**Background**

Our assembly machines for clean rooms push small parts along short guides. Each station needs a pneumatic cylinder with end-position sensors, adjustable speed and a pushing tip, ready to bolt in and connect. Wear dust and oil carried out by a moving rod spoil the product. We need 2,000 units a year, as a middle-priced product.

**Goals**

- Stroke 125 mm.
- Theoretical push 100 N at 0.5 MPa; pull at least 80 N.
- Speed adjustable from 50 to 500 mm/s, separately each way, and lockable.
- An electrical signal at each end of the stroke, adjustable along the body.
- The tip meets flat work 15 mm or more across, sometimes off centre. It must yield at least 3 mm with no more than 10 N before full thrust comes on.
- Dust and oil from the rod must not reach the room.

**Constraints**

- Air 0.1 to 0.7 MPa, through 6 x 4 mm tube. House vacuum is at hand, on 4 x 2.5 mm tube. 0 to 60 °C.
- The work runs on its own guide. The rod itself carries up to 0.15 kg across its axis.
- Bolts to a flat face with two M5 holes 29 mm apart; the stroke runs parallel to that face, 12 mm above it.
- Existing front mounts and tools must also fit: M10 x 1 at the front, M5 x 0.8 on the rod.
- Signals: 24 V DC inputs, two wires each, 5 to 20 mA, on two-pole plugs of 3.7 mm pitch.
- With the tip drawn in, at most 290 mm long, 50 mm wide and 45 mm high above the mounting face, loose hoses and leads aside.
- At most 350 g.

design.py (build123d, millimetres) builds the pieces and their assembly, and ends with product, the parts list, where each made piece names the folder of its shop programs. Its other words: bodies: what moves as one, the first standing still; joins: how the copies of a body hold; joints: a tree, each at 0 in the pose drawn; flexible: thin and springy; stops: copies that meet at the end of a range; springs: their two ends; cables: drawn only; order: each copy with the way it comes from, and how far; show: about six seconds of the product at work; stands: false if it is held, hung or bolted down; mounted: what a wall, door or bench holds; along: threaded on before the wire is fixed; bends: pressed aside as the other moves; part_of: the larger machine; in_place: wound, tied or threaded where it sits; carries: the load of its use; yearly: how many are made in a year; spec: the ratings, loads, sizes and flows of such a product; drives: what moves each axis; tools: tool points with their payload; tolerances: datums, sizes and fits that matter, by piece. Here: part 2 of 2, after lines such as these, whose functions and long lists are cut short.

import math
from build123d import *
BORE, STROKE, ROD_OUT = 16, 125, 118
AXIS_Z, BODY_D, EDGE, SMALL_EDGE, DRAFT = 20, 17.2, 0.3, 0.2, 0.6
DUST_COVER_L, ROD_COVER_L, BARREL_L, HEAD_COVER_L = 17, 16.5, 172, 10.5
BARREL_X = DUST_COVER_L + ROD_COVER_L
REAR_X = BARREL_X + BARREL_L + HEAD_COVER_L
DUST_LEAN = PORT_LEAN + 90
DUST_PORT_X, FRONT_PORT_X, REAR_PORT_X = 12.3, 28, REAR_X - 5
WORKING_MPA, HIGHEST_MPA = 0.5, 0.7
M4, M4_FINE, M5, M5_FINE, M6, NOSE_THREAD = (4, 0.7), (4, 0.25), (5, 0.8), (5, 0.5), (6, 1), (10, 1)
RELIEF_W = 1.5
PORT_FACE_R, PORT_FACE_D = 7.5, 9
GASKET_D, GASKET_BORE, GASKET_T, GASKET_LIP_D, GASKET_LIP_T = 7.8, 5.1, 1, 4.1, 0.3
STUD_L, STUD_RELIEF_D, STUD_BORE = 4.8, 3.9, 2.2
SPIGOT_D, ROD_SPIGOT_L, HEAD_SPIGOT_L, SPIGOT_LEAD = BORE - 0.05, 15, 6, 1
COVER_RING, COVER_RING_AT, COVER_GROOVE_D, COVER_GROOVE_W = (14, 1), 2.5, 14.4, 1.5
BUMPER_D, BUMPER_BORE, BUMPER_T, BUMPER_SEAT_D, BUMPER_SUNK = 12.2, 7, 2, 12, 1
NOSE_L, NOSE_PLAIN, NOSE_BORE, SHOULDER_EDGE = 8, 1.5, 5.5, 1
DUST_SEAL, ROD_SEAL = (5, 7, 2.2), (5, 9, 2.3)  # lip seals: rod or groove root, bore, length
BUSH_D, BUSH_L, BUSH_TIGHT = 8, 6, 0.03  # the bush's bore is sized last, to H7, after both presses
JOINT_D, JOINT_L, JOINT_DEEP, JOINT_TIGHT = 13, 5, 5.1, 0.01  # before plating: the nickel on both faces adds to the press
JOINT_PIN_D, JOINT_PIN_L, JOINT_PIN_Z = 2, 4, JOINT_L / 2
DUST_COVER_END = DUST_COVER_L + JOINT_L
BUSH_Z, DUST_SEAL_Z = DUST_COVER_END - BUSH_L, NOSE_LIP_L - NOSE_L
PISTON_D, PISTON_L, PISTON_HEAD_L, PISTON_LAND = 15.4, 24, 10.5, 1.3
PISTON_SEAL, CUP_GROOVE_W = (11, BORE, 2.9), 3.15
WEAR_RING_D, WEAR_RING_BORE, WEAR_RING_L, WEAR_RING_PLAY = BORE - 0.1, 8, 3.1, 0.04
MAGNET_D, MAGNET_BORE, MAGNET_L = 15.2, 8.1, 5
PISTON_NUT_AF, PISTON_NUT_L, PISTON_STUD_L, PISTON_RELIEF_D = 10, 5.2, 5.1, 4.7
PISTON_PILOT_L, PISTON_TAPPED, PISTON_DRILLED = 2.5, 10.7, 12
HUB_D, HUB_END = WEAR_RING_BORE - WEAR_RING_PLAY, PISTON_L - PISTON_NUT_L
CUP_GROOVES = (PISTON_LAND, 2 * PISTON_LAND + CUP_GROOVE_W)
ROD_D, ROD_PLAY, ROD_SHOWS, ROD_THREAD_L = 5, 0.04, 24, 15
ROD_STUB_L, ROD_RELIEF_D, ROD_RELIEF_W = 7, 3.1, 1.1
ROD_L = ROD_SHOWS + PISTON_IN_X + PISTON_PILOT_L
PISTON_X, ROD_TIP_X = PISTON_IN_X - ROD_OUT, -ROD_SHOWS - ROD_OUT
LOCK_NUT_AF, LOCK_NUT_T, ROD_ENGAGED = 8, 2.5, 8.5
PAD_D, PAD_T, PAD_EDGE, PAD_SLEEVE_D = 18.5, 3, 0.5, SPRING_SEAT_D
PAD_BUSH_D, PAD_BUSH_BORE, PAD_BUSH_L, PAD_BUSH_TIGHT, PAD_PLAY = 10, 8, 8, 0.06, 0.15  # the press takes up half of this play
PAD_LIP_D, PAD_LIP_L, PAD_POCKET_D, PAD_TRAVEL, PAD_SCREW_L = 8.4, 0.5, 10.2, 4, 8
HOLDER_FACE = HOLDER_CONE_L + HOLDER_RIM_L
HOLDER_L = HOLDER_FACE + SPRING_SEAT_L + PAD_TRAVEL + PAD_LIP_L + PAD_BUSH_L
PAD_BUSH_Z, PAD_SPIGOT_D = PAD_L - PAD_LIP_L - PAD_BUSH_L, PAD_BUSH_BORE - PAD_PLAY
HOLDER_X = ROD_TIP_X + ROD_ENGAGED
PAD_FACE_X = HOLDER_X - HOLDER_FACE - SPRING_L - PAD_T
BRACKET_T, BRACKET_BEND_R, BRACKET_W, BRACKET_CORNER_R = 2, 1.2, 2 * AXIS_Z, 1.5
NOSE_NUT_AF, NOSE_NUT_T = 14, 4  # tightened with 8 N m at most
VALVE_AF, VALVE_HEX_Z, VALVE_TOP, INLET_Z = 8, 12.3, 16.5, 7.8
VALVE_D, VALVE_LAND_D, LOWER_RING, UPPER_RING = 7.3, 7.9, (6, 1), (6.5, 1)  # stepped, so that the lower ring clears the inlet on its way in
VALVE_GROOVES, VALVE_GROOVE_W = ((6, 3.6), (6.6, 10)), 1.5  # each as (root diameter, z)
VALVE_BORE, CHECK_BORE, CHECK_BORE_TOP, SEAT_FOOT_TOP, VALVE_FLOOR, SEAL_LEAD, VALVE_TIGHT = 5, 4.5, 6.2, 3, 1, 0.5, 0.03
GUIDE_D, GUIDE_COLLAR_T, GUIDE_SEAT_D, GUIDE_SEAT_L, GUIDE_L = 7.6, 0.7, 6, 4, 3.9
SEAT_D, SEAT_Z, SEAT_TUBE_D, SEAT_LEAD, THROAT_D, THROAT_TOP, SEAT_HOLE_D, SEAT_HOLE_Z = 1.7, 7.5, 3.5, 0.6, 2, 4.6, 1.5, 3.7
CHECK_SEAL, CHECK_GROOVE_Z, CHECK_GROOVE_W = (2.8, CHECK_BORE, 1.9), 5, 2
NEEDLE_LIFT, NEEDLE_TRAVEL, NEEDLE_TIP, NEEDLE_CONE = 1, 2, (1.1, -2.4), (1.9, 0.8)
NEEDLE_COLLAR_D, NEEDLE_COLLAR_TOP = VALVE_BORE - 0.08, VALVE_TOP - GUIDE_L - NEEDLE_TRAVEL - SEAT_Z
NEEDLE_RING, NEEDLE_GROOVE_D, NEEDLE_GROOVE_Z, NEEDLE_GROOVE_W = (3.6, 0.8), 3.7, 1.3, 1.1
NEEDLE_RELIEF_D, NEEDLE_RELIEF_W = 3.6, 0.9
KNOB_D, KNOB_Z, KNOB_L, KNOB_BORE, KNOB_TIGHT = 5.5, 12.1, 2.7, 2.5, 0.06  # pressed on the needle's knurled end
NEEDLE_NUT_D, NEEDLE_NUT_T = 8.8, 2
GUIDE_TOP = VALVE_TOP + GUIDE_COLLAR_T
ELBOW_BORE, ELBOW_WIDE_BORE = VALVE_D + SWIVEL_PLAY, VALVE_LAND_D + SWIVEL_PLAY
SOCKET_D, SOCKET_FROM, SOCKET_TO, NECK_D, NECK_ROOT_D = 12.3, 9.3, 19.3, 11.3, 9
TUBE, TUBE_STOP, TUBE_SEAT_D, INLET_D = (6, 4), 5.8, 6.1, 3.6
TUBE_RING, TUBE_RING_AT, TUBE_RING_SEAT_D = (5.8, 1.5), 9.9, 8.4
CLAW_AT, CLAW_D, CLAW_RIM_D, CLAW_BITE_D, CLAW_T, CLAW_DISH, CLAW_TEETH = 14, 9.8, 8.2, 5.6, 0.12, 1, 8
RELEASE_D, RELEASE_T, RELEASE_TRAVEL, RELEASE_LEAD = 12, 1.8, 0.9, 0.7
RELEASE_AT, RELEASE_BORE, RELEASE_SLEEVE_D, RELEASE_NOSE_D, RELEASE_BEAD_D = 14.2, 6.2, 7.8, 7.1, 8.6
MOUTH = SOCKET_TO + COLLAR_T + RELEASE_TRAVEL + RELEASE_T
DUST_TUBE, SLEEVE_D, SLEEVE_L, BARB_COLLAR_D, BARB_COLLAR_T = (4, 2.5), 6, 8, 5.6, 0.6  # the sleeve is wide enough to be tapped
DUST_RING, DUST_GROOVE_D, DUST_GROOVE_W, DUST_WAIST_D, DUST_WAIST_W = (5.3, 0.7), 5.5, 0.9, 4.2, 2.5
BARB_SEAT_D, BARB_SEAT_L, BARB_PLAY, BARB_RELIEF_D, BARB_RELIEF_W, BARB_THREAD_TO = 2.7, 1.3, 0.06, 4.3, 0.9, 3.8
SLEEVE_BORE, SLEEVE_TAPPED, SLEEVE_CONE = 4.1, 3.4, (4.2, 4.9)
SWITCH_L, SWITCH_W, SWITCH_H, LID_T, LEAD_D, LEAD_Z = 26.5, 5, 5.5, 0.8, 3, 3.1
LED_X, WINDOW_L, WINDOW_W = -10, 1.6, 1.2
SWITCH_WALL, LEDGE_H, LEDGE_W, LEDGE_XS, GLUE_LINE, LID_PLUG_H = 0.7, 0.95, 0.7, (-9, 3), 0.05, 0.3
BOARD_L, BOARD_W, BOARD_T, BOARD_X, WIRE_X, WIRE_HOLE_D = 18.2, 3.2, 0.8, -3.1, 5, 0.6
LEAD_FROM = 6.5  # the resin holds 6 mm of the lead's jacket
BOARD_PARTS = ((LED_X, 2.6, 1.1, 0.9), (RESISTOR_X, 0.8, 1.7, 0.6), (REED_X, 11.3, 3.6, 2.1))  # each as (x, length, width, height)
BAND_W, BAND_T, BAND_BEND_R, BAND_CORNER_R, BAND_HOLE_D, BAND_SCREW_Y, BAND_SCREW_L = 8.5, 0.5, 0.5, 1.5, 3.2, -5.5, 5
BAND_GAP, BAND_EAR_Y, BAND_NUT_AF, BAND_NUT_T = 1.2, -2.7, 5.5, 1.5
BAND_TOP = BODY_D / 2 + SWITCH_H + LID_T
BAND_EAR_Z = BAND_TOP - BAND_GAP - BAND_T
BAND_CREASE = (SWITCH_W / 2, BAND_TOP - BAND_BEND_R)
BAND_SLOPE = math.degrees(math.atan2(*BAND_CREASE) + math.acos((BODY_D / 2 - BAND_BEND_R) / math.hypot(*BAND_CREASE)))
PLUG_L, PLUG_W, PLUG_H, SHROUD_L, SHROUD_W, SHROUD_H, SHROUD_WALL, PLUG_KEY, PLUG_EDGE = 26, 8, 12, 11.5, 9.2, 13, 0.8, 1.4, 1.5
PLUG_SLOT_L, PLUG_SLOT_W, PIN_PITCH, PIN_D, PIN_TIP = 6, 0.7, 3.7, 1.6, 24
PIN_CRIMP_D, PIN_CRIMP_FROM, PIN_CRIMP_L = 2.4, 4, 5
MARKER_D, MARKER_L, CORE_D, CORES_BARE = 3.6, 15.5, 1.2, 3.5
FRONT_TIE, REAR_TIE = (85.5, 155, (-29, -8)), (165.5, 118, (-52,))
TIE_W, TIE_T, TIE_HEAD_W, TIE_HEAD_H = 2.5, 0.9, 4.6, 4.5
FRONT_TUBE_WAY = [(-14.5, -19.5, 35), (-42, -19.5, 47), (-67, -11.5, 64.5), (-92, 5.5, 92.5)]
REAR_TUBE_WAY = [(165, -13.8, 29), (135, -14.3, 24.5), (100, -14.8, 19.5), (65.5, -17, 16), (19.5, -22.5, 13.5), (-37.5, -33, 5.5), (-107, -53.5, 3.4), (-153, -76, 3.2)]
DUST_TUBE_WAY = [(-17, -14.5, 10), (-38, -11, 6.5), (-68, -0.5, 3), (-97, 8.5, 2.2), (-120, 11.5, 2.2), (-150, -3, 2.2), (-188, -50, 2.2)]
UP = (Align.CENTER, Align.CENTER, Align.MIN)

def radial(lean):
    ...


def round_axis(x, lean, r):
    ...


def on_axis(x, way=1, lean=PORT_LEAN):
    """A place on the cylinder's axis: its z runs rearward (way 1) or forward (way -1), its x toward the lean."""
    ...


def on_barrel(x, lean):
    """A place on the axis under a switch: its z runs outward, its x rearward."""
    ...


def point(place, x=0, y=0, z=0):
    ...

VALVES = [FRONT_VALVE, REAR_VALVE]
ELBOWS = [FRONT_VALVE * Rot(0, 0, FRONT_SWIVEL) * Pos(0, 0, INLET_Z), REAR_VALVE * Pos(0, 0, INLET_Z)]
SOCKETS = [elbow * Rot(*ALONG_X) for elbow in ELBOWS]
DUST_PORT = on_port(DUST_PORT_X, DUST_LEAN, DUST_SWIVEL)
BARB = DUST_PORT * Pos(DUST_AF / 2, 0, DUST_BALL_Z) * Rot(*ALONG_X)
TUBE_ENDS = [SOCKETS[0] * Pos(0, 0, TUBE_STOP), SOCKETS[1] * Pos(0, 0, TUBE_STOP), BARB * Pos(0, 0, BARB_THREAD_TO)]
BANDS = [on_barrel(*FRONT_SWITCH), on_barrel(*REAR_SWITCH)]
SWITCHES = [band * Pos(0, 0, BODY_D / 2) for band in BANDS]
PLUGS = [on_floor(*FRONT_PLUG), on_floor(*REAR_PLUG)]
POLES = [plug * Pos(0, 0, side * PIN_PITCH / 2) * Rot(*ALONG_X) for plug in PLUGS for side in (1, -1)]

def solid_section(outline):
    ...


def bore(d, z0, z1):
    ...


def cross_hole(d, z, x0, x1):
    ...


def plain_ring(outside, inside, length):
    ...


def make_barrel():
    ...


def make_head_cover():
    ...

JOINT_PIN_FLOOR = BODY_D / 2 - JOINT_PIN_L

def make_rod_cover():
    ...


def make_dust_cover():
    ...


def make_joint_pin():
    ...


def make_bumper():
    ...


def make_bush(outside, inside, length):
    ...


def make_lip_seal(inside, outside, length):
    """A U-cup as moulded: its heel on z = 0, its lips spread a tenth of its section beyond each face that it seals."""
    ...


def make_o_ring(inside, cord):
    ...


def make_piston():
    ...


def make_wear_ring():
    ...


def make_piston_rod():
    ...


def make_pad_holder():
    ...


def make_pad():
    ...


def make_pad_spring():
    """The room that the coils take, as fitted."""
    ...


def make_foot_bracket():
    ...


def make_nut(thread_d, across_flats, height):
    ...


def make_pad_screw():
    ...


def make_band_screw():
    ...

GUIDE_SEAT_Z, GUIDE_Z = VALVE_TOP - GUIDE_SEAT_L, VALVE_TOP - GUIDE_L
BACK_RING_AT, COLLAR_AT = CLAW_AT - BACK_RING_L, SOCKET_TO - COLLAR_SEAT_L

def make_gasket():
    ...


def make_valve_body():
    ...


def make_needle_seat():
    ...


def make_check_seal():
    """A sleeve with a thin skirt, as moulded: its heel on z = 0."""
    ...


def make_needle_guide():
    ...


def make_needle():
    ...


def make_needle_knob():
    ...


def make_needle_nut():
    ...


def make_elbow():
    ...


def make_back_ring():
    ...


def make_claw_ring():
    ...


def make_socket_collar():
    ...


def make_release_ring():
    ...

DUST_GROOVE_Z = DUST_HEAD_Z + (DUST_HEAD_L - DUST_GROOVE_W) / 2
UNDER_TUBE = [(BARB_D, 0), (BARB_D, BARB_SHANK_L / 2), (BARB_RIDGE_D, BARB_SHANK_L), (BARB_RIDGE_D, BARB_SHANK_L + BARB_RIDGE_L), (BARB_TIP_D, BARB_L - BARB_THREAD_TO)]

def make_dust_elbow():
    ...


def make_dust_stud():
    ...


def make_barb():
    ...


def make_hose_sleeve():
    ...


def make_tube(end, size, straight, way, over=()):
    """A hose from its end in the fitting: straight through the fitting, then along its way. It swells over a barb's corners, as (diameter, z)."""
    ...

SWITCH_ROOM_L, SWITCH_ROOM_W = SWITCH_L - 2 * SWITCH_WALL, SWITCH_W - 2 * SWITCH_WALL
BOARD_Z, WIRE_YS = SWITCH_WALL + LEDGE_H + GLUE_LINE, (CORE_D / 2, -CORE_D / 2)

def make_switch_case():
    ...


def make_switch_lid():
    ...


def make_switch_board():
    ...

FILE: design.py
def make_potting(case, board, lid):
    """The clear resin that fills the switch: it bonds board and lid, grips the lead and glazes the lamp's window."""
    with BuildPart() as resin:
        with BuildSketch(Plane.XY.offset(SWITCH_H)):
            RectangleRounded(SWITCH_ROOM_L, SWITCH_ROOM_W, 2 * SMALL_EDGE)
        extrude(amount=SWITCH_WALL - SWITCH_H)
        with Locations((LED_X, 0, SWITCH_H)):
            Box(WINDOW_L, WINDOW_W, LID_T, align=UP)
        add([case, Pos(0, 0, BOARD_Z) * board, Pos(0, 0, SWITCH_H) * lid], mode=Mode.SUBTRACT)
        for x, *size in BOARD_PARTS:
            with Locations((x, 0, BOARD_Z + BOARD_T)):
                Box(*size, align=UP, mode=Mode.SUBTRACT)
        cross_hole(LEAD_D, LEAD_Z, LEAD_FROM, SWITCH_L)
    return resin.part


def make_band():
    r, slope = BODY_D / 2, Vector(math.sin(math.radians(BAND_SLOPE)), math.cos(math.radians(BAND_SLOPE)))
    with BuildPart() as band:
        with BuildSketch(Plane.YZ):
            with BuildLine():
                top = Line((-r - BAND_T, BAND_TOP), (BAND_CREASE[0], BAND_TOP))
                crease = JernArc(top @ 1, top % 1, BAND_BEND_R, -BAND_SLOPE)
                flank = Line(crease @ 1, slope * r)
                wrap = JernArc(flank @ 1, flank % 1, r, BAND_SLOPE - 270)
                rise = Line(wrap @ 1, (-r, BAND_EAR_Z - BAND_BEND_R))
                knee = JernArc(rise @ 1, rise % 1, BAND_BEND_R, -90)
                Line(knee @ 1, (BAND_EAR_Y, BAND_EAR_Z))
                offset(amount=BAND_T, side=Side.RIGHT)
            make_face()
        extrude(amount=BAND_W / 2, both=True)
        ends = band.edges().filter_by(Axis.Z).filter_by(lambda edge: abs(edge.length - BAND_T) < 1e-4)
        fillet(ends, BAND_CORNER_R)
        with Locations((0, BAND_SCREW_Y, BAND_EAR_Z)):
            Cylinder(BAND_HOLE_D / 2, BAND_GAP + 2 * BAND_T, align=UP, mode=Mode.SUBTRACT)
    return band.part


def make_plug_housing():
    def keyed(width, height):
        with BuildSketch(Plane.YZ) as section:
            Rectangle(width, height)
            chamfer(section.vertices().group_by(Axis.Y)[0], PLUG_KEY)
            fillet(section.vertices().group_by(Axis.Y)[-1], PLUG_EDGE)
        return section.sketch

    shroud = Pos(PLUG_L - SHROUD_L, 0, 0)
    with BuildPart() as plug:
        extrude(keyed(PLUG_W, PLUG_H), PLUG_L - SHROUD_L)
        extrude(shroud * keyed(SHROUD_W, SHROUD_H), SHROUD_L)
        extrude(Pos(SHROUD_WALL, 0, 0) * shroud * keyed(SHROUD_W - 2 * SHROUD_WALL, SHROUD_H - 2 * SHROUD_WALL), SHROUD_L, mode=Mode.SUBTRACT)
        with Locations((PLUG_L - SHROUD_L + SHROUD_WALL + PLUG_SLOT_L / 2, SHROUD_W / 2, SHROUD_H / 6)):
            Box(PLUG_SLOT_L, 3 * SHROUD_WALL, PLUG_SLOT_W, mode=Mode.SUBTRACT)
        for z in (PIN_PITCH / 2, -PIN_PITCH / 2):
            cross_hole(PIN_CRIMP_D, z, 0, PIN_CRIMP_FROM + PIN_CRIMP_L)
            cross_hole(PIN_D, z, 0, PLUG_L)
    return plug.part


def make_plug_pin():
    crimp_end = PIN_CRIMP_FROM + PIN_CRIMP_L
    with BuildPart() as pin:
        revolve(solid_section([(PIN_CRIMP_D, PIN_CRIMP_FROM), (PIN_CRIMP_D, crimp_end), (PIN_D, crimp_end), (PIN_D, PIN_TIP - 1), (PIN_D / 3, PIN_TIP)]), Axis.Z)
        bore(CORE_D, PIN_CRIMP_FROM, crimp_end - 1)
    return pin.part


def make_cable_tie(head_lean, lead_leans):
    """A tie drawn tight round the barrel and its leads, with its head along x."""
    def bundle(grow):
        with BuildSketch() as section:
            Circle(BODY_D / 2 + grow)
            for lean in lead_leans:
                with PolarLocations((BODY_D + LEAD_D) / 2, 1, lean - head_lean):
                    Circle(LEAD_D / 2 + grow)
            make_hull()
        return section.sketch

    with BuildPart() as tie:
        extrude(bundle(TIE_T), TIE_W / 2, both=True)
        with Locations((BODY_D / 2 + TIE_HEAD_H / 2 + TIE_T / 2, 0, 0)):
            Box(TIE_HEAD_H, TIE_HEAD_W, TIE_HEAD_W)
        extrude(bundle(0), TIE_HEAD_W, both=True, mode=Mode.SUBTRACT)
    return tie.part


if __name__ == "__main__":
    bumper, cover_ring, piston_seal = make_bumper(), make_o_ring(*COVER_RING), make_lip_seal(*PISTON_SEAL)
    gasket, valve_body, needle_guide, elbow = make_gasket(), make_valve_body(), make_needle_guide(), make_elbow()
    needle, needle_knob, needle_nut, needle_ring = make_needle(), make_needle_knob(), make_needle_nut(), make_o_ring(*NEEDLE_RING)
    lower_ring, upper_ring = make_o_ring(*LOWER_RING), make_o_ring(*UPPER_RING)
    needle_seat, check_seal, tube_ring, claw_ring = make_needle_seat(), make_check_seal(), make_o_ring(*TUBE_RING), make_claw_ring()
    back_ring, socket_collar, release_ring = make_back_ring(), make_socket_collar(), make_release_ring()
    switch_case, switch_lid, switch_board = make_switch_case(), make_switch_lid(), make_switch_board()
    potting = make_potting(switch_case, switch_board, switch_lid)
    band, band_screw, band_nut = make_band(), make_band_screw(), make_nut(3, BAND_NUT_AF, BAND_NUT_T)
    plug_housing, plug_pin = make_plug_housing(), make_plug_pin()
    ring_at, needle_z = COVER_RING_AT + COVER_GROOVE_W / 2, SEAT_Z + NEEDLE_LIFT

    assembly = Compound(children=[
        on_axis(BARREL_X) * make_barrel(),  # Barrel-1
        on_axis(DUST_COVER_L) * make_rod_cover(),  # Rod cover-1
        on_axis(REAR_X, -1) * make_head_cover(),  # Head cover-1
        on_axis(0, 1, DUST_LEAN) * make_dust_cover(),  # Dust cover-1
        on_axis(BARREL_X + ring_at) * cover_ring,  # Cover O-ring-1
        on_axis(BARREL_X + BARREL_L - ring_at) * cover_ring,  # Cover O-ring-2
        on_barrel(DUST_COVER_L + JOINT_PIN_Z, DUST_LEAN) * Pos(0, 0, JOINT_PIN_FLOOR) * make_joint_pin(),  # Joint pin-1
        on_axis(BARREL_X + ROD_SPIGOT_L - BUMPER_SUNK) * bumper,  # Bumper-1
        on_axis(BARREL_X + BARREL_L - HEAD_SPIGOT_L + BUMPER_SUNK, -1) * bumper,  # Bumper-2
        on_axis(DUST_SEAL_Z) * make_lip_seal(*DUST_SEAL),  # Dust seal-1
        on_axis(BUSH_Z) * make_bush(BUSH_D + BUSH_TIGHT, ROD_D, BUSH_L),  # Rod bush-1
        on_axis(DUST_COVER_END) * make_lip_seal(*ROD_SEAL),  # Rod seal-1
        on_axis(ROD_TIP_X) * make_piston_rod(),  # Piston rod-1
        on_axis(PISTON_X) * make_piston(),  # Piston-1
        on_axis(PISTON_X + HUB_END) * make_nut(M6[0], PISTON_NUT_AF, PISTON_NUT_L),  # Piston nut-1
        on_axis(PISTON_X + PISTON_HEAD_L + MAGNET_L) * make_wear_ring(),  # Wear ring-1
        on_axis(PISTON_X + PISTON_HEAD_L) * plain_ring(MAGNET_D, MAGNET_BORE, MAGNET_L),  # Magnet-1
        on_axis(PISTON_X + CUP_GROOVES[0] + CUP_GROOVE_W, -1) * piston_seal,  # Piston seal-1
        on_axis(PISTON_X + CUP_GROOVES[1]) * piston_seal,  # Piston seal-2
        on_axis(HOLDER_X) * make_nut(M5[0], LOCK_NUT_AF, LOCK_NUT_T),  # Rod lock nut-1
        on_axis(HOLDER_X, -1) * make_pad_holder(),  # Pad holder-1
        on_axis(HOLDER_X - HOLDER_FACE, -1) * make_pad_spring(),  # Pad spring-1
        on_axis(PAD_FACE_X) * make_pad(),  # Pad-1
        on_axis(PAD_FACE_X + PAD_BUSH_Z) * make_bush(PAD_BUSH_D + PAD_BUSH_TIGHT, PAD_BUSH_BORE, PAD_BUSH_L),  # Pad bush-1
        on_axis(HOLDER_X - HOLDER_L, -1) * make_pad_screw(),  # Pad screw, thread lock-1
        Pos(0, 0, AXIS_Z) * make_foot_bracket(),  # Foot bracket-1
        on_axis(-BRACKET_T, -1, 0) * make_nut(NOSE_THREAD[0], NOSE_NUT_AF, NOSE_NUT_T),  # Nose nut-1
        *[place * Pos(0, 0, -GASKET_T) * gasket for place in (*VALVES, DUST_PORT)],  # Port gasket
        *[place * valve_body for place in VALVES],  # Valve body
        *[place * Pos(0, 0, VALVE_GROOVES[0][1] + VALVE_GROOVE_W / 2) * lower_ring for place in VALVES],  # Lower O-ring
        *[place * Pos(0, 0, VALVE_GROOVES[1][1] + VALVE_GROOVE_W / 2) * upper_ring for place in VALVES],  # Upper O-ring
        *[place * needle_guide for place in VALVES],  # Needle guide
        *[place * needle_seat for place in VALVES],  # Needle seat
        *[place * Pos(0, 0, CHECK_GROOVE_Z + CHECK_GROOVE_W) * Rot(180, 0, 0) * check_seal for place in VALVES],  # Check seal
        *[place * Pos(0, 0, needle_z) * needle for place in VALVES],  # Needle
        *[place * Pos(0, 0, needle_z + NEEDLE_GROOVE_Z + NEEDLE_GROOVE_W / 2) * needle_ring for place in VALVES],  # Needle O-ring
        *[place * Pos(0, 0, needle_z + KNOB_Z) * needle_knob for place in VALVES],  # Needle knob
        *[place * Pos(0, 0, GUIDE_TOP) * needle_nut for place in VALVES],  # Needle lock nut
        *[place * elbow for place in ELBOWS],  # Elbow
        *[place * Pos(0, 0, (TUBE_RING_AT + BACK_RING_AT) / 2) * tube_ring for place in SOCKETS],  # Tube O-ring
        *[place * Pos(0, 0, BACK_RING_AT) * back_ring for place in SOCKETS],  # Back ring
        *[place * Pos(0, 0, CLAW_AT) * claw_ring for place in SOCKETS],  # Claw ring
        *[place * Pos(0, 0, COLLAR_AT) * socket_collar for place in SOCKETS],  # Socket collar
        *[place * Pos(0, 0, RELEASE_AT) * release_ring for place in SOCKETS],  # Release ring
        DUST_PORT * make_dust_elbow(),  # Dust elbow-1
        DUST_PORT * make_dust_stud(),  # Dust stud-1
        DUST_PORT * Pos(0, 0, DUST_GROOVE_Z + DUST_GROOVE_W / 2) * make_o_ring(*DUST_RING),  # Stud O-ring-1
        BARB * make_barb(),  # Barb-1
        BARB * Pos(0, 0, BARB_COLLAR_T) * make_hose_sleeve(),  # Hose sleeve-1
        TUBE_ENDS[0] * make_tube(TUBE_ENDS[0], TUBE, MOUTH - TUBE_STOP + 1, FRONT_TUBE_WAY),  # Front air tube-1
        TUBE_ENDS[1] * make_tube(TUBE_ENDS[1], TUBE, MOUTH - TUBE_STOP + 1, REAR_TUBE_WAY),  # Rear air tube-1
        TUBE_ENDS[2] * make_tube(TUBE_ENDS[2], DUST_TUBE, SLEEVE_L, DUST_TUBE_WAY, UNDER_TUBE),  # Vacuum tube-1
        *[place * switch_case for place in SWITCHES],  # Switch case
        *[place * Pos(0, 0, BOARD_Z) * switch_board for place in SWITCHES],  # Switch board
        *[place * Pos(0, 0, SWITCH_H) * switch_lid for place in SWITCHES],  # Switch lid
        *[place * potting for place in SWITCHES],  # Switch potting
        *[place * band for place in BANDS],  # Switch band
        *[place * Pos(0, BAND_SCREW_Y, BAND_TOP + BAND_T) * band_screw for place in BANDS],  # Band screw
        *[place * Pos(0, BAND_SCREW_Y, BAND_EAR_Z - BAND_NUT_T) * band_nut for place in BANDS],  # Band nut
        *[place * plug_housing for place in PLUGS],  # Plug housing
        *[place * plug_pin for place in POLES],  # Plug pin
        on_axis(FRONT_TIE[0], 1, FRONT_TIE[1]) * make_cable_tie(*FRONT_TIE[1:]),  # Front cable tie-1
        on_axis(REAR_TIE[0], 1, REAR_TIE[1]) * make_cable_tie(*REAR_TIE[1:]),  # Rear cable tie-1
    ])


def way(place, x=0, y=0, z=1):
    return list(point(place, x, y, z) - point(place))


def thread(size, male, z0, z1):
    return {"male": male, "d": size[0], "pitch": size[1], "from": [0, 0, z0], "to": [0, 0, z1]}


def port_thread(z):
    return {"male": False, "d": M5[0], "pitch": M5[1], "from": [PORT_FACE_R, 0, z], "to": [PORT_FACE_R - STUD_L, 0, z]}


def made(folder, material, finish, *threads, **more):
    return {"folder": folder, "material": material, "finish": finish, **({"threads": list(threads)} if threads else {}), **more}


def rubber(name):
    return {"bought": name, "material": "rubber NBR", "finish": "black rubber"}


def o_ring(size):
    return rubber("ORING {}x{}".format(*size))


def hose(size):
    return {"bought": "polyurethane air tube {} x {}".format(*size), "material": "TPU", "finish": "black plastic", "tube": size[0]}


def cable(d, finish, spots, start, end, straight=0):
    """A cable through its spots, of which the first spans may be straight; from there on it heads along the arc through each spot and its neighbours."""
    spots = [Vector(spot) for spot in spots]
    arcs = [list((b - a) / (b - a).length ** 2 + (c - b) / (c - b).length ** 2) for a, b, c in zip(spots, spots[1:], spots[2:])]
    ways = [start] * (straight + 1) + arcs[straight:] + [end]
    return {"d": d, "finish": finish, "through": [["frame", list(spot), list(Vector(*heading).normalized())] for spot, heading in zip(spots, ways)]}


LEAD_R = (BODY_D + LEAD_D) / 2
FRONT_LEAD_WAY = [round_axis(87, 61, 15), round_axis(97.5, 56, 17.5), round_axis(103.5, 33, 15), round_axis(101, -1, 12.6), round_axis(93, -15, 11.2),
                  round_axis(FRONT_TIE[0], FRONT_TIE[2][1], LEAD_R), round_axis(78, 12, 12.6), (72.5, -11.5, 36.5), (68, -29, 36),
                  (65, -45, 30), (66, -59, 23), (72, -72, 15.5), (84.5, -82, 8.5)]
# Behind its switch the rear lead turns back under the barrel, at three diameters' radius, and so reaches 2 past the head cover
LEAD_BEND_R, REAR_TURN_TILT = 3 * LEAD_D, 28
REAR_TURN = SWITCHES[1] * Pos(SWITCH_L / 2, 0, LEAD_Z) * Rot(REAR_TURN_TILT, 0, 0) * Pos(0, -LEAD_BEND_R, 0)
REAR_LEAD_WAY = [*[point(REAR_TURN * Rot(0, 0, -angle), y=LEAD_BEND_R) for angle in range(30, 151, 30)],
                 round_axis(204, 181, 17.7), round_axis(193, 200, 14.6), round_axis(182, 246, 10.7), round_axis(173.5, 290, 10.4),
                 round_axis(REAR_TIE[0], REAR_TIE[2][0], LEAD_R), round_axis(157, -52, 10.5), round_axis(133, -56, 12.2),
                 round_axis(103, -43, 10.7), round_axis(FRONT_TIE[0], FRONT_TIE[2][0], LEAD_R), round_axis(68, -12, 11), round_axis(54, 10, 11.6),
                 round_axis(43, 47, 11.8), round_axis(35, 78, 10.6), (28, -11, 14.5), (20.5, -17.5, 8.3)]


def switch_wiring(switch, plug, lead_way):
    """A two-core lead: its jacket, and the brown and the blue core from the board's pads and, in white marker sleeves, to the plug's pins."""
    rearward, to_plug = way(switch, 1, 0, 0), way(plug, 1, 0, 0)
    stripped = -MARKER_L - CORES_BARE
    wires = [cable(LEAD_D, "dark grey rubber", [point(switch, LEAD_FROM, 0, LEAD_Z), point(switch, SWITCH_L / 2, 0, LEAD_Z), *lead_way, point(plug, stripped)], rearward, to_plug, 1)]
    for side, colour, y in zip((1, -1), ("brown plastic", "blue plastic"), WIRE_YS):
        bared = point(switch, WIRE_X, y, LEAD_Z)
        wires.append(cable(WIRE_HOLE_D, "tin", [point(switch, WIRE_X, y, BOARD_Z + BOARD_T / 2), bared], way(switch), way(switch)))
        wires.append(cable(CORE_D, colour, [bared, point(switch, LEAD_FROM, y, LEAD_Z)], rearward, rearward))
        sleeve = [point(plug, x, 0, side * PIN_PITCH / 2) for x in (-MARKER_L, 0)]
        crimp = point(plug, PIN_CRIMP_FROM + PIN_CRIMP_L - 1, 0, side * PIN_PITCH / 2)
        wires.append(cable(CORE_D, colour, [point(plug, stripped, 0, side * CORE_D / 2), *sleeve, crimp], to_plug, to_plug))
        wires.append(cable(MARKER_D, "white plastic", sleeve, to_plug, to_plug))
    return wires


def put(names, heading=None, travel=20):
    step = {"put": [names] if isinstance(names, str) else names}
    return {**step, "from": list(heading), "travel": travel} if heading else step


def controller_steps(n):
    """Speed controller n is built aside and screwed into its port with 1 N m. Its release ring snaps in behind the collar's step.
    The check seal enters its bore through a fitting sleeve, and is inspected before the needle closes the body."""
    out, socket = way(VALVES[n - 1]), way(SOCKETS[n - 1])
    down = [-v for v in out]
    return [
        {"group": f"elbow {n}", "steps": [put(f"Elbow-{n}"), *[put(f"{name}-{n}", socket) for name in ("Tube O-ring", "Back ring", "Claw ring", "Socket collar", "Release ring")]]},
        {"group": f"seat {n}", "steps": [put(f"Needle seat-{n}"), put(f"Check seal-{n}", out)]},
        {"group": f"needle {n}", "steps": [put(f"Needle-{n}"), put(f"Needle O-ring-{n}", down), put(f"Needle guide-{n}", out)]},
        {"group": f"controller {n}", "steps": [
            put(f"Valve body-{n}"), *[put(name, out) for name in (f"@seat {n}", f"@needle {n}", f"Needle lock nut-{n}", f"Needle knob-{n}")],
            put(f"Upper O-ring-{n}", down), put(f"Lower O-ring-{n}", down), put(f"@elbow {n}", down, 25), put(f"Port gasket-{n}", down)]},
        put(f"@controller {n}", out),
    ]


def switch_steps(n):
    """The board goes into the case with its lead, the open case is filled, and the lid is set into the wet resin, which rises in the window.
    The switch is laid on the barrel, and its band is slid over it from the rear."""
    out = way(SWITCHES[n - 1])
    return [
        {"group": f"switch {n}", "steps": [put(f"Switch case-{n}"), put(f"Switch board-{n}", out), {"put": [f"Switch potting-{n}"], "in_place": "poured"},
                                           put(f"Switch lid-{n}", out)]},
        put(f"@switch {n}", out), put(f"Switch band-{n}", REARWARD, 170), put(f"Band nut-{n}", REARWARD), put(f"Band screw-{n}", out),
    ]


def controller_joints(n, name):
    at, out = list(point(VALVES[n - 1])), way(VALVES[n - 1])
    return [
        {"name": f"{name} needle", "type": "screw", "on": "frame", "moves": f"{name} needle", "at": at, "axis": out, "pitch": M4_FINE[1],
         "range": [NEEDLE_SHUT, NEEDLE_OPEN], "after": {f"{name} lock": -NEEDLE_SHUT},
         "holds_by": [f"Needle lock nut-{n}", f"Needle guide-{n}"]},
        {"name": f"{name} lock", "type": "screw", "on": f"{name} needle", "moves": f"{name} lock nut", "at": at, "axis": out, "pitch": M4_FINE[1],
         "range": [0, -NEEDLE_SHUT], "holds_by": [f"Needle lock nut-{n}", f"Needle guide-{n}"]},
        {"name": f"{name} release", "type": "slide", "on": "frame", "moves": f"{name} release ring", "at": list(point(SOCKETS[n - 1], z=SOCKET_TO)),
         "axis": way(SOCKETS[n - 1], z=-1), "range": [0, RELEASE_TRAVEL], "holds_by": "hand"},
    ]


FORWARD, REARWARD, BOTH = [-1, 0, 0], [1, 0, 0], (1, 2)
ENDS = ((1, "front"), (2, "rear"))
NEEDLE_SHUT, NEEDLE_OPEN = -360 * NEEDLE_LIFT / M4_FINE[1], 360 * (NEEDLE_TRAVEL - NEEDLE_LIFT) / M4_FINE[1]
CHAMBERS = [[PISTON_X - 3, 0, AXIS_Z + BORE / 3], [PISTON_X + PISTON_L + 20, 0, AXIS_Z]]
PISTON_AREA = math.pi * BORE ** 2 / 4
BRASS, PLATED = "brass C360", "nickel"
PLUG = "2-pole crimp plug, 3.7 mm pitch, 250 V 5 A"

product = {
    "name": "Clean-room pneumatic pen cylinder 16 x 125 with sensor switches",
    "yearly": 2000,
    "pieces": {
        "Barrel": made("barrel", "stainless steel 304", "polished stainless steel", set=True),
        "Rod cover": made("rod_cover", BRASS, PLATED, port_thread(FRONT_PORT_X - DUST_COVER_L)),
        "Head cover": made("head_cover", BRASS, PLATED, port_thread(REAR_X - REAR_PORT_X)),
        "Dust cover": made("dust_cover", BRASS, PLATED, thread(NOSE_THREAD, True, -NOSE_L, -NOSE_PLAIN), port_thread(DUST_PORT_X)),
        "Cover O-ring": o_ring(COVER_RING),
        "Joint pin": {"bought": f"spring pin ISO 8752, {JOINT_PIN_D} x {JOINT_PIN_L}", "material": "stainless spring steel 301", "finish": "stainless steel"},
        "Bumper": made("bumper", "TPU", "#c9b46a rubber"),
        "Dust seal": rubber("U-cup lip seal {} x {} x {}".format(*DUST_SEAL)),
        "Rod bush": {"bought": f"oil-filled sintered bronze bush {ROD_D} x {BUSH_D} x {BUSH_L}", "material": "sintered bronze", "finish": "bronze"},
        "Rod seal": rubber("U-cup lip seal {} x {} x {}".format(*ROD_SEAL)),
        "Piston rod": made("piston_rod", "stainless steel 303", "stainless steel", thread(M5, True, 0, ROD_THREAD_L), thread(M4, True, ROD_L + ROD_RELIEF_W, ROD_L + ROD_STUB_L)),
        "Piston": made("piston", "aluminium 6061-T6", "aluminium", thread(M4, False, PISTON_PILOT_L, PISTON_TAPPED),
                       thread(M6, True, HUB_END + RELIEF_W, HUB_END + PISTON_STUD_L)),
        "Piston nut": {"bought": "ISO4032 M6", "finish": "stainless steel"},
        "Wear ring": made("wear_ring", "acetal (POM)", "white plastic"),
        "Magnet": {"bought": f"bonded ferrite ring magnet {MAGNET_D} x {MAGNET_BORE} x {MAGNET_L}, magnetised axially", "material": "ferrite", "finish": "dark grey plastic", "grams": 2.4},
        "Piston seal": rubber("U-cup piston seal {} x {} x {}".format(*PISTON_SEAL)),

        "Rod lock nut": {"bought": "ISO4035 M5", "finish": PLATED},
        "Pad holder": made("pad_holder", "stainless steel 303", "stainless steel", thread(M5, False, 0, HOLDER_L)),
        "Pad spring": made("pad_spring", "stainless steel 304", "stainless steel"),
        "Pad": made("pad", BRASS, PLATED),
        "Pad bush": {"bought": f"dry-running plain bush {PAD_BUSH_BORE} x {PAD_BUSH_D} x {PAD_BUSH_L}", "material": "acetal (POM)", "finish": "white plastic"},
        "Pad screw, thread lock": {"bought": f"ISO7380 M5x{PAD_SCREW_L}", "finish": "stainless steel"},
        "Foot bracket": made("foot_bracket", "steel DC01", PLATED),
        "Nose nut": {"bought": "thin hexagon nut M10 x 1, 14 across flats", "material": "mild steel S235", "finish": PLATED, "threads": [thread(NOSE_THREAD, False, 0, NOSE_NUT_T)]},
        "Port gasket": {"bought": f"self-centring sealing washer M5, {GASKET_D} x {GASKET_T}", "material": "PA6", "finish": "black plastic"},
        "Valve body": made("valve_body", BRASS, "brass", thread(M5, True, -STUD_L, -RELIEF_W)),
        "Lower O-ring": o_ring(LOWER_RING),
        "Upper O-ring": o_ring(UPPER_RING),
        "Needle guide": made("needle_guide", BRASS, "brass", thread(M4_FINE, False, GUIDE_Z, GUIDE_TOP)),
        "Needle seat": made("needle_seat", BRASS, "brass"),
        "Check seal": rubber("skirted check seal {} x {} x {}, 75 Shore A".format(*CHECK_SEAL)),
        "Needle": made("needle", BRASS, "brass", thread(M4_FINE, True, NEEDLE_COLLAR_TOP + NEEDLE_RELIEF_W, KNOB_Z)),
        "Needle knob": made("needle_knob", BRASS, "brass"),
        "Needle O-ring": o_ring(NEEDLE_RING),
        "Needle lock nut": made("needle_lock_nut", "aluminium 6061-T6", "aluminium", thread(M4_FINE, False, 0, NEEDLE_NUT_T)),
        "Elbow": made("elbow", "acetal (POM)", "#2b2b30 plastic"),
        "Tube O-ring": o_ring(TUBE_RING),
        "Back ring": made("back_ring", BRASS, "brass"),
        "Claw ring": {"bought": "toothed grab ring for 6 mm tube", "material": "stainless spring steel 301", "finish": "stainless steel", "flexible": True},
        "Socket collar": made("socket_collar", BRASS, "brass"),
        "Release ring": made("release_ring", "acetal (POM)", "black plastic", flexible=True),
        "Dust elbow": made("dust_elbow", BRASS, PLATED),
        "Dust stud": made("dust_stud", "stainless steel 303", "stainless steel", thread(M5, True, -STUD_L, -RELIEF_W)),
        "Stud O-ring": o_ring(DUST_RING),
        "Barb": made("barb", BRASS, PLATED, thread(M5_FINE, True, BARB_COLLAR_T + BARB_RELIEF_W, BARB_THREAD_TO)),
        "Hose sleeve": made("hose_sleeve", BRASS, PLATED, thread(M5_FINE, False, 0, SLEEVE_TAPPED)),
        "Front air tube": hose(TUBE),
        "Rear air tube": hose(TUBE),
        "Vacuum tube": hose(DUST_TUBE),
        "Switch case": made("switch_case", "PA6", "black plastic"),
        "Switch board": made("switch_board", "FR4", "green"),
        "Switch lid": made("switch_lid", "PA6", "#1e9be6 plastic"),
        "Switch potting": {"bought": "clear epoxy potting resin", "material": "resin", "finish": "clear"},
        "Switch band": made("switch_band", "stainless steel 304", "stainless steel", flexible=True),
        "Band screw": {"bought": f"ISO7045 M3x{BAND_SCREW_L}", "finish": PLATED},
        "Band nut": {"bought": "ISO4035 M3", "finish": PLATED},
        "Plug housing": {"bought": PLUG, "material": "PA6", "finish": "#e9ebd2 plastic"},
        "Plug pin": {"bought": PLUG, "material": "brass C260", "finish": "tin"},
        "Front cable tie": {"bought": "cable tie 2.5 x 100", "material": "PA6", "finish": "black plastic", "flexible": True},
        "Rear cable tie": {"bought": "cable tie 2.5 x 100", "material": "PA6", "finish": "black plastic", "flexible": True},
    },
    "bodies": {
        "frame": ["Barrel-1"],
        "rod": ["Piston rod-1", "Piston-1", "Piston nut-1", "Wear ring-1", "Magnet-1", "Piston seal-1", "Piston seal-2", "Rod lock nut-1",
                "Pad holder-1", "Pad spring-1", "Pad screw, thread lock-1"],
        "pad": ["Pad-1", "Pad bush-1"],
        "front needle": ["Needle-1", "Needle O-ring-1", "Needle knob-1"],
        "front lock nut": ["Needle lock nut-1"],
        "rear needle": ["Needle-2", "Needle O-ring-2", "Needle knob-2"],
        "rear lock nut": ["Needle lock nut-2"],
        "front release ring": ["Release ring-1"],
        "rear release ring": ["Release ring-2"],
    },
    "joins": [
        ["Barrel-1", "Rod cover-1", "crimp"], ["Barrel-1", "Head cover-1", "crimp"], ["Rod bush-1", "Dust cover-1", "press"],
        ["Piston rod-1", "Piston-1", "glue"], ["Piston nut-1", "Piston-1", "glue"],  # bonded threads
        ["Dust cover-1", "Rod cover-1", "press"], ["Joint pin-1", "Rod cover-1", "press"], ["Pad bush-1", "Pad-1", "press"],
        ["Bumper-1", "Rod cover-1", "press"], ["Bumper-2", "Head cover-1", "press"],
        ["Barb-1", "Dust elbow-1", "solder"], ["Vacuum tube-1", "Barb-1", "press"], ["Port gasket-3", "Dust stud-1", "snap"],
        ["Front air tube-1", "Claw ring-1", "clamp"], ["Rear air tube-1", "Claw ring-2", "clamp"],
        ["Front cable tie-1", "Barrel-1", "tie"], ["Rear cable tie-1", "Barrel-1", "tie"],
        *[[f"{a}-{n}", f"{b}-{n}", how] for n in BOTH for a, b, how in (
            ("Needle guide", "Valve body", "press"), ("Needle seat", "Valve body", "press"), ("Needle knob", "Needle", "press"),
            ("Socket collar", "Elbow", "snap"), ("Elbow", "Valve body", "snap"), ("Port gasket", "Valve body", "snap"),
            ("Switch board", "Switch potting", "glue"), ("Switch lid", "Switch potting", "glue"), ("Switch potting", "Switch case", "glue"))],
        *[[f"Switch band-{n}", "Barrel-1", "clamp"] for n in BOTH],
    ],
    "joints": [
        {"name": "stroke", "type": "slide", "on": "frame", "moves": "rod", "at": [BUSH_Z + BUSH_L / 2, 0, AXIS_Z], "axis": FORWARD, "range": [-ROD_OUT, STROKE - ROD_OUT]},
        {"name": "pad", "type": "slide", "on": "rod", "moves": "pad", "at": [HOLDER_X - HOLDER_L, 0, AXIS_Z], "axis": REARWARD, "range": [0, PAD_TRAVEL]},
        *[joint for end in ENDS for joint in controller_joints(*end)],
    ],
    "stops": [
        {"joint": "stroke", "at": -ROD_OUT, "between": ["Piston nut-1", "Bumper-2"]},
        {"joint": "stroke", "at": STROKE - ROD_OUT, "between": ["Piston-1", "Bumper-1"]},
        {"joint": "pad", "at": 0, "between": ["Pad bush-1", "Pad screw, thread lock-1"]},
        {"joint": "pad", "at": PAD_TRAVEL, "between": ["Pad-1", "Pad holder-1"]},
        *[{"joint": f"{name} needle", "at": at, "between": [f"Needle-{n}", f"{stop}-{n}"]}
          for n, name in ENDS for at, stop in ((NEEDLE_SHUT, "Needle seat"), (NEEDLE_OPEN, "Needle guide"))],
        *[{"joint": f"{name} release", "at": at, "between": [f"Release ring-{n}", f"Socket collar-{n}"]} for n, name in ENDS for at in (0, RELEASE_TRAVEL)],
    ],
    "bends": [[f"Claw ring-{n}", f"Release ring-{n}"] for n in BOTH],
    "springs": [{"copy": "Pad spring-1", "from": ["rod", [HOLDER_X - HOLDER_FACE, 0, AXIS_Z]], "to": ["pad", [PAD_FACE_X + PAD_T, 0, AXIS_Z]]}],
    # Push, as pressure times bore; the pull is a tenth less, and the seals take up to a tenth of either
    "drives": [{"joint": "stroke", "by": ["Barrel-1", "Piston-1"], "rated": int(WORKING_MPA * PISTON_AREA), "peak": int(HIGHEST_MPA * PISTON_AREA), "speed": 500}],
    # The payload is what the bare rod bears across its axis; the work that it pushes runs on a guide of its own.
    "tools": [{"on": "Pad-1", "at": [PAD_FACE_X, 0, AXIS_Z], "payload_kg": 0.15}],
    # Air: 0.1 to 0.7 MPa from the host's five-port valve, through both tubes; the host's vacuum draws on the dust port.
    # Current: the host's 24 V DC input, 5 to 20 mA, in series with each reed switch: brown core in, blue core out. The stop circuit is the host's.
    "cables": [*switch_wiring(SWITCHES[0], PLUGS[0], FRONT_LEAD_WAY), *switch_wiring(SWITCHES[1], PLUGS[1], REAR_LEAD_WAY)],
    "order": [
        {"group": "piston", "steps": [put("Piston-1"), put("Piston seal-1", FORWARD), *[put(name, REARWARD) for name in ("Piston seal-2", "Magnet-1", "Wear ring-1", "Piston nut-1")]]},
        {"group": "dust cover", "steps": [put("Dust cover-1"), put("Rod bush-1", REARWARD)]},
        # One jig takes all three covers by their ports: it guides the dust cover under the press, and holds the head cover while the barrel is rolled.
        # Once the pin is in, a polished mandrel from the nose sizes the bush, which is then tried with a plug gauge; the dust seal follows.
        {"group": "front end", "steps": [put("Rod cover-1"), put("Rod seal-1", FORWARD), put("@dust cover", FORWARD), put("Joint pin-1", radial(DUST_LEAN)),
                                         put("Dust seal-1", FORWARD), put("Cover O-ring-1", REARWARD), put("Bumper-1", REARWARD)]},
        {"group": "rear end", "steps": [put("Head cover-1"), put("Cover O-ring-2", FORWARD), put("Bumper-2", FORWARD)]},
        # The rod enters its seals stub first, under a fitting cone; cups and O-rings enter the barrel through a fitting sleeve.
        # A socket on the piston's nut, against a key in the rod's tip, draws both bonded threads to 0.8 N m.
        put("@front end"), put("Piston rod-1", FORWARD, 90), put("@piston", REARWARD), put("Barrel-1", REARWARD, 60), put("@rear end", REARWARD),
        *switch_steps(1), *switch_steps(2),
        put("Foot bracket-1", FORWARD, 150), put("Nose nut-1", FORWARD, 150), put("Rod lock nut-1", FORWARD),
        # A key in the pad's locked screw holds the holder while the lock nut is jammed against it
        {"group": "bushed pad", "steps": [put("Pad-1"), put("Pad bush-1", FORWARD)]},
        {"group": "pad", "steps": [put("Pad holder-1"), put("Pad spring-1", FORWARD), put("@bushed pad", FORWARD), put("Pad screw, thread lock-1", FORWARD)]},
        put("@pad", FORWARD),
        # The elbow is held at its heading by two flats while its stud is drawn to 0.8 N m
        {"group": "dust stud", "steps": [put("Dust stud-1"), put("Stud O-ring-1", way(DUST_PORT))]},
        {"group": "dust elbow", "steps": [put("Dust elbow-1"), put("Barb-1", way(BARB)), put("@dust stud", way(DUST_PORT)), put("Port gasket-3", way(DUST_PORT, z=-1))]},
        put("@dust elbow", way(DUST_PORT)), put("Vacuum tube-1", way(BARB), 7), {"put": ["Hose sleeve-1"], "along": "Vacuum tube-1"},
        *controller_steps(1), *controller_steps(2),
        put("Front air tube-1", way(SOCKETS[0]), 19), put("Rear air tube-1", way(SOCKETS[1]), 19),
        *[put([f"Plug housing-{n}", f"Plug pin-{2 * n - 1}", f"Plug pin-{2 * n}"], (0, 0, 1)) for n in BOTH],
        *[{"put": [name], "in_place": "tied"} for name in ("Front cable tie-1", "Rear cable tie-1")],
    ],
    "show": [
        {"move": {"stroke": -ROD_OUT}, "seconds": 1.3},
        {"move": {"stroke": STROKE - ROD_OUT - PAD_TRAVEL}, "seconds": 1.2},
        {"move": {"stroke": STROKE - ROD_OUT, "pad": PAD_TRAVEL}, "seconds": 0.5},
        {"move": {"stroke": STROKE - ROD_OUT - PAD_TRAVEL, "pad": 0}, "seconds": 0.5},
        {"move": {"stroke": -ROD_OUT}, "seconds": 1.2},
        {"move": {"stroke": 0}, "seconds": 1.3},
    ],
    "stands": False,
    "mounted": ["Foot bracket-1"],
    "part_of": "assembly machine",
    "carries": [{"on": ["Pad-1"], "newtons": int(HIGHEST_MPA * PISTON_AREA), "way": REARWARD}],
    "tolerances": {
        "Barrel": {"features": [{"at": [BORE / 2, 0, BARREL_L / 2], "size": "H8", "ra": 0.4}]},
        "Piston rod": {"features": [{"at": [(ROD_D - ROD_PLAY) / 2, 0, ROD_L / 2], "size": "js7", "ra": 0.2}]},
        "Dust cover": {"features": [{"at": [BUSH_D / 2, 0, BUSH_Z + BUSH_L / 2], "size": "H6"},
                                    {"at": [-(JOINT_D + JOINT_TIGHT) / 2, 0, DUST_COVER_L + JOINT_L / 2], "size": "js6"}]},
        "Rod cover": {"features": [{"at": [JOINT_D / 2, 0, JOINT_L / 2], "size": "H6"}]},
        "Piston": {"features": [{"at": [PISTON_D / 2, 0, PISTON_LAND / 2], "size": "h10"}, {"at": [HUB_D / 2, 0, HUB_END - WEAR_RING_L / 2], "size": "h8"},
                                {"at": [ROD_D / 2, 0, PISTON_PILOT_L / 2], "size": "H8"}]},
        "Wear ring": {"features": [{"at": [WEAR_RING_D / 2, 0, WEAR_RING_L / 2], "size": "h9"}, {"at": [WEAR_RING_BORE / 2, 0, WEAR_RING_L / 2], "size": "H9"}]},
        "Valve body": {"features": [{"at": [GUIDE_SEAT_D / 2, 0, GUIDE_Z + GUIDE_L / 2], "size": "H6"}, {"at": [SEAT_TUBE_D / 2, 0, SEAT_FOOT_TOP - 1], "size": "H7"}]},
        "Needle guide": {"features": [{"at": [(GUIDE_SEAT_D + VALVE_TIGHT) / 2, 0, GUIDE_Z + GUIDE_L / 2], "size": "js6"}]},
        "Needle seat": {"features": [{"at": [(SEAT_TUBE_D + VALVE_TIGHT) / 2, 0, SEAT_FOOT_TOP - 1], "size": "js6"}]},
        "Elbow": {"features": [{"at": [-d / 2, 0, z + VALVE_GROOVE_W / 2 - INLET_Z], "size": "JS11"} for d, (_, z) in zip((ELBOW_BORE, ELBOW_WIDE_BORE), VALVE_GROOVES)]},
    },
    "spec": {
        "grams": 260,
        "volts": 24, "celsius": [0, 60],
        "loads": [{"in": "Barrel-1", "bar": 10 * HIGHEST_MPA}],
        "mates": [["Dust cover-1", "M10x1"], ["Piston rod-1", "M5"]],
        # Meter-out: each needle throttles and shuts the way from its chamber to its tube
        "flows": [{"of": "air", "bar": 10 * HIGHEST_MPA, "in": CHAMBERS[n - 1], "out": list(point(SOCKETS[n - 1], z=MOUTH)),
                   "open": {f"{name} needle": NEEDLE_OPEN}, "shut": {f"{name} needle": NEEDLE_SHUT}} for n, name in ENDS],
    },
}
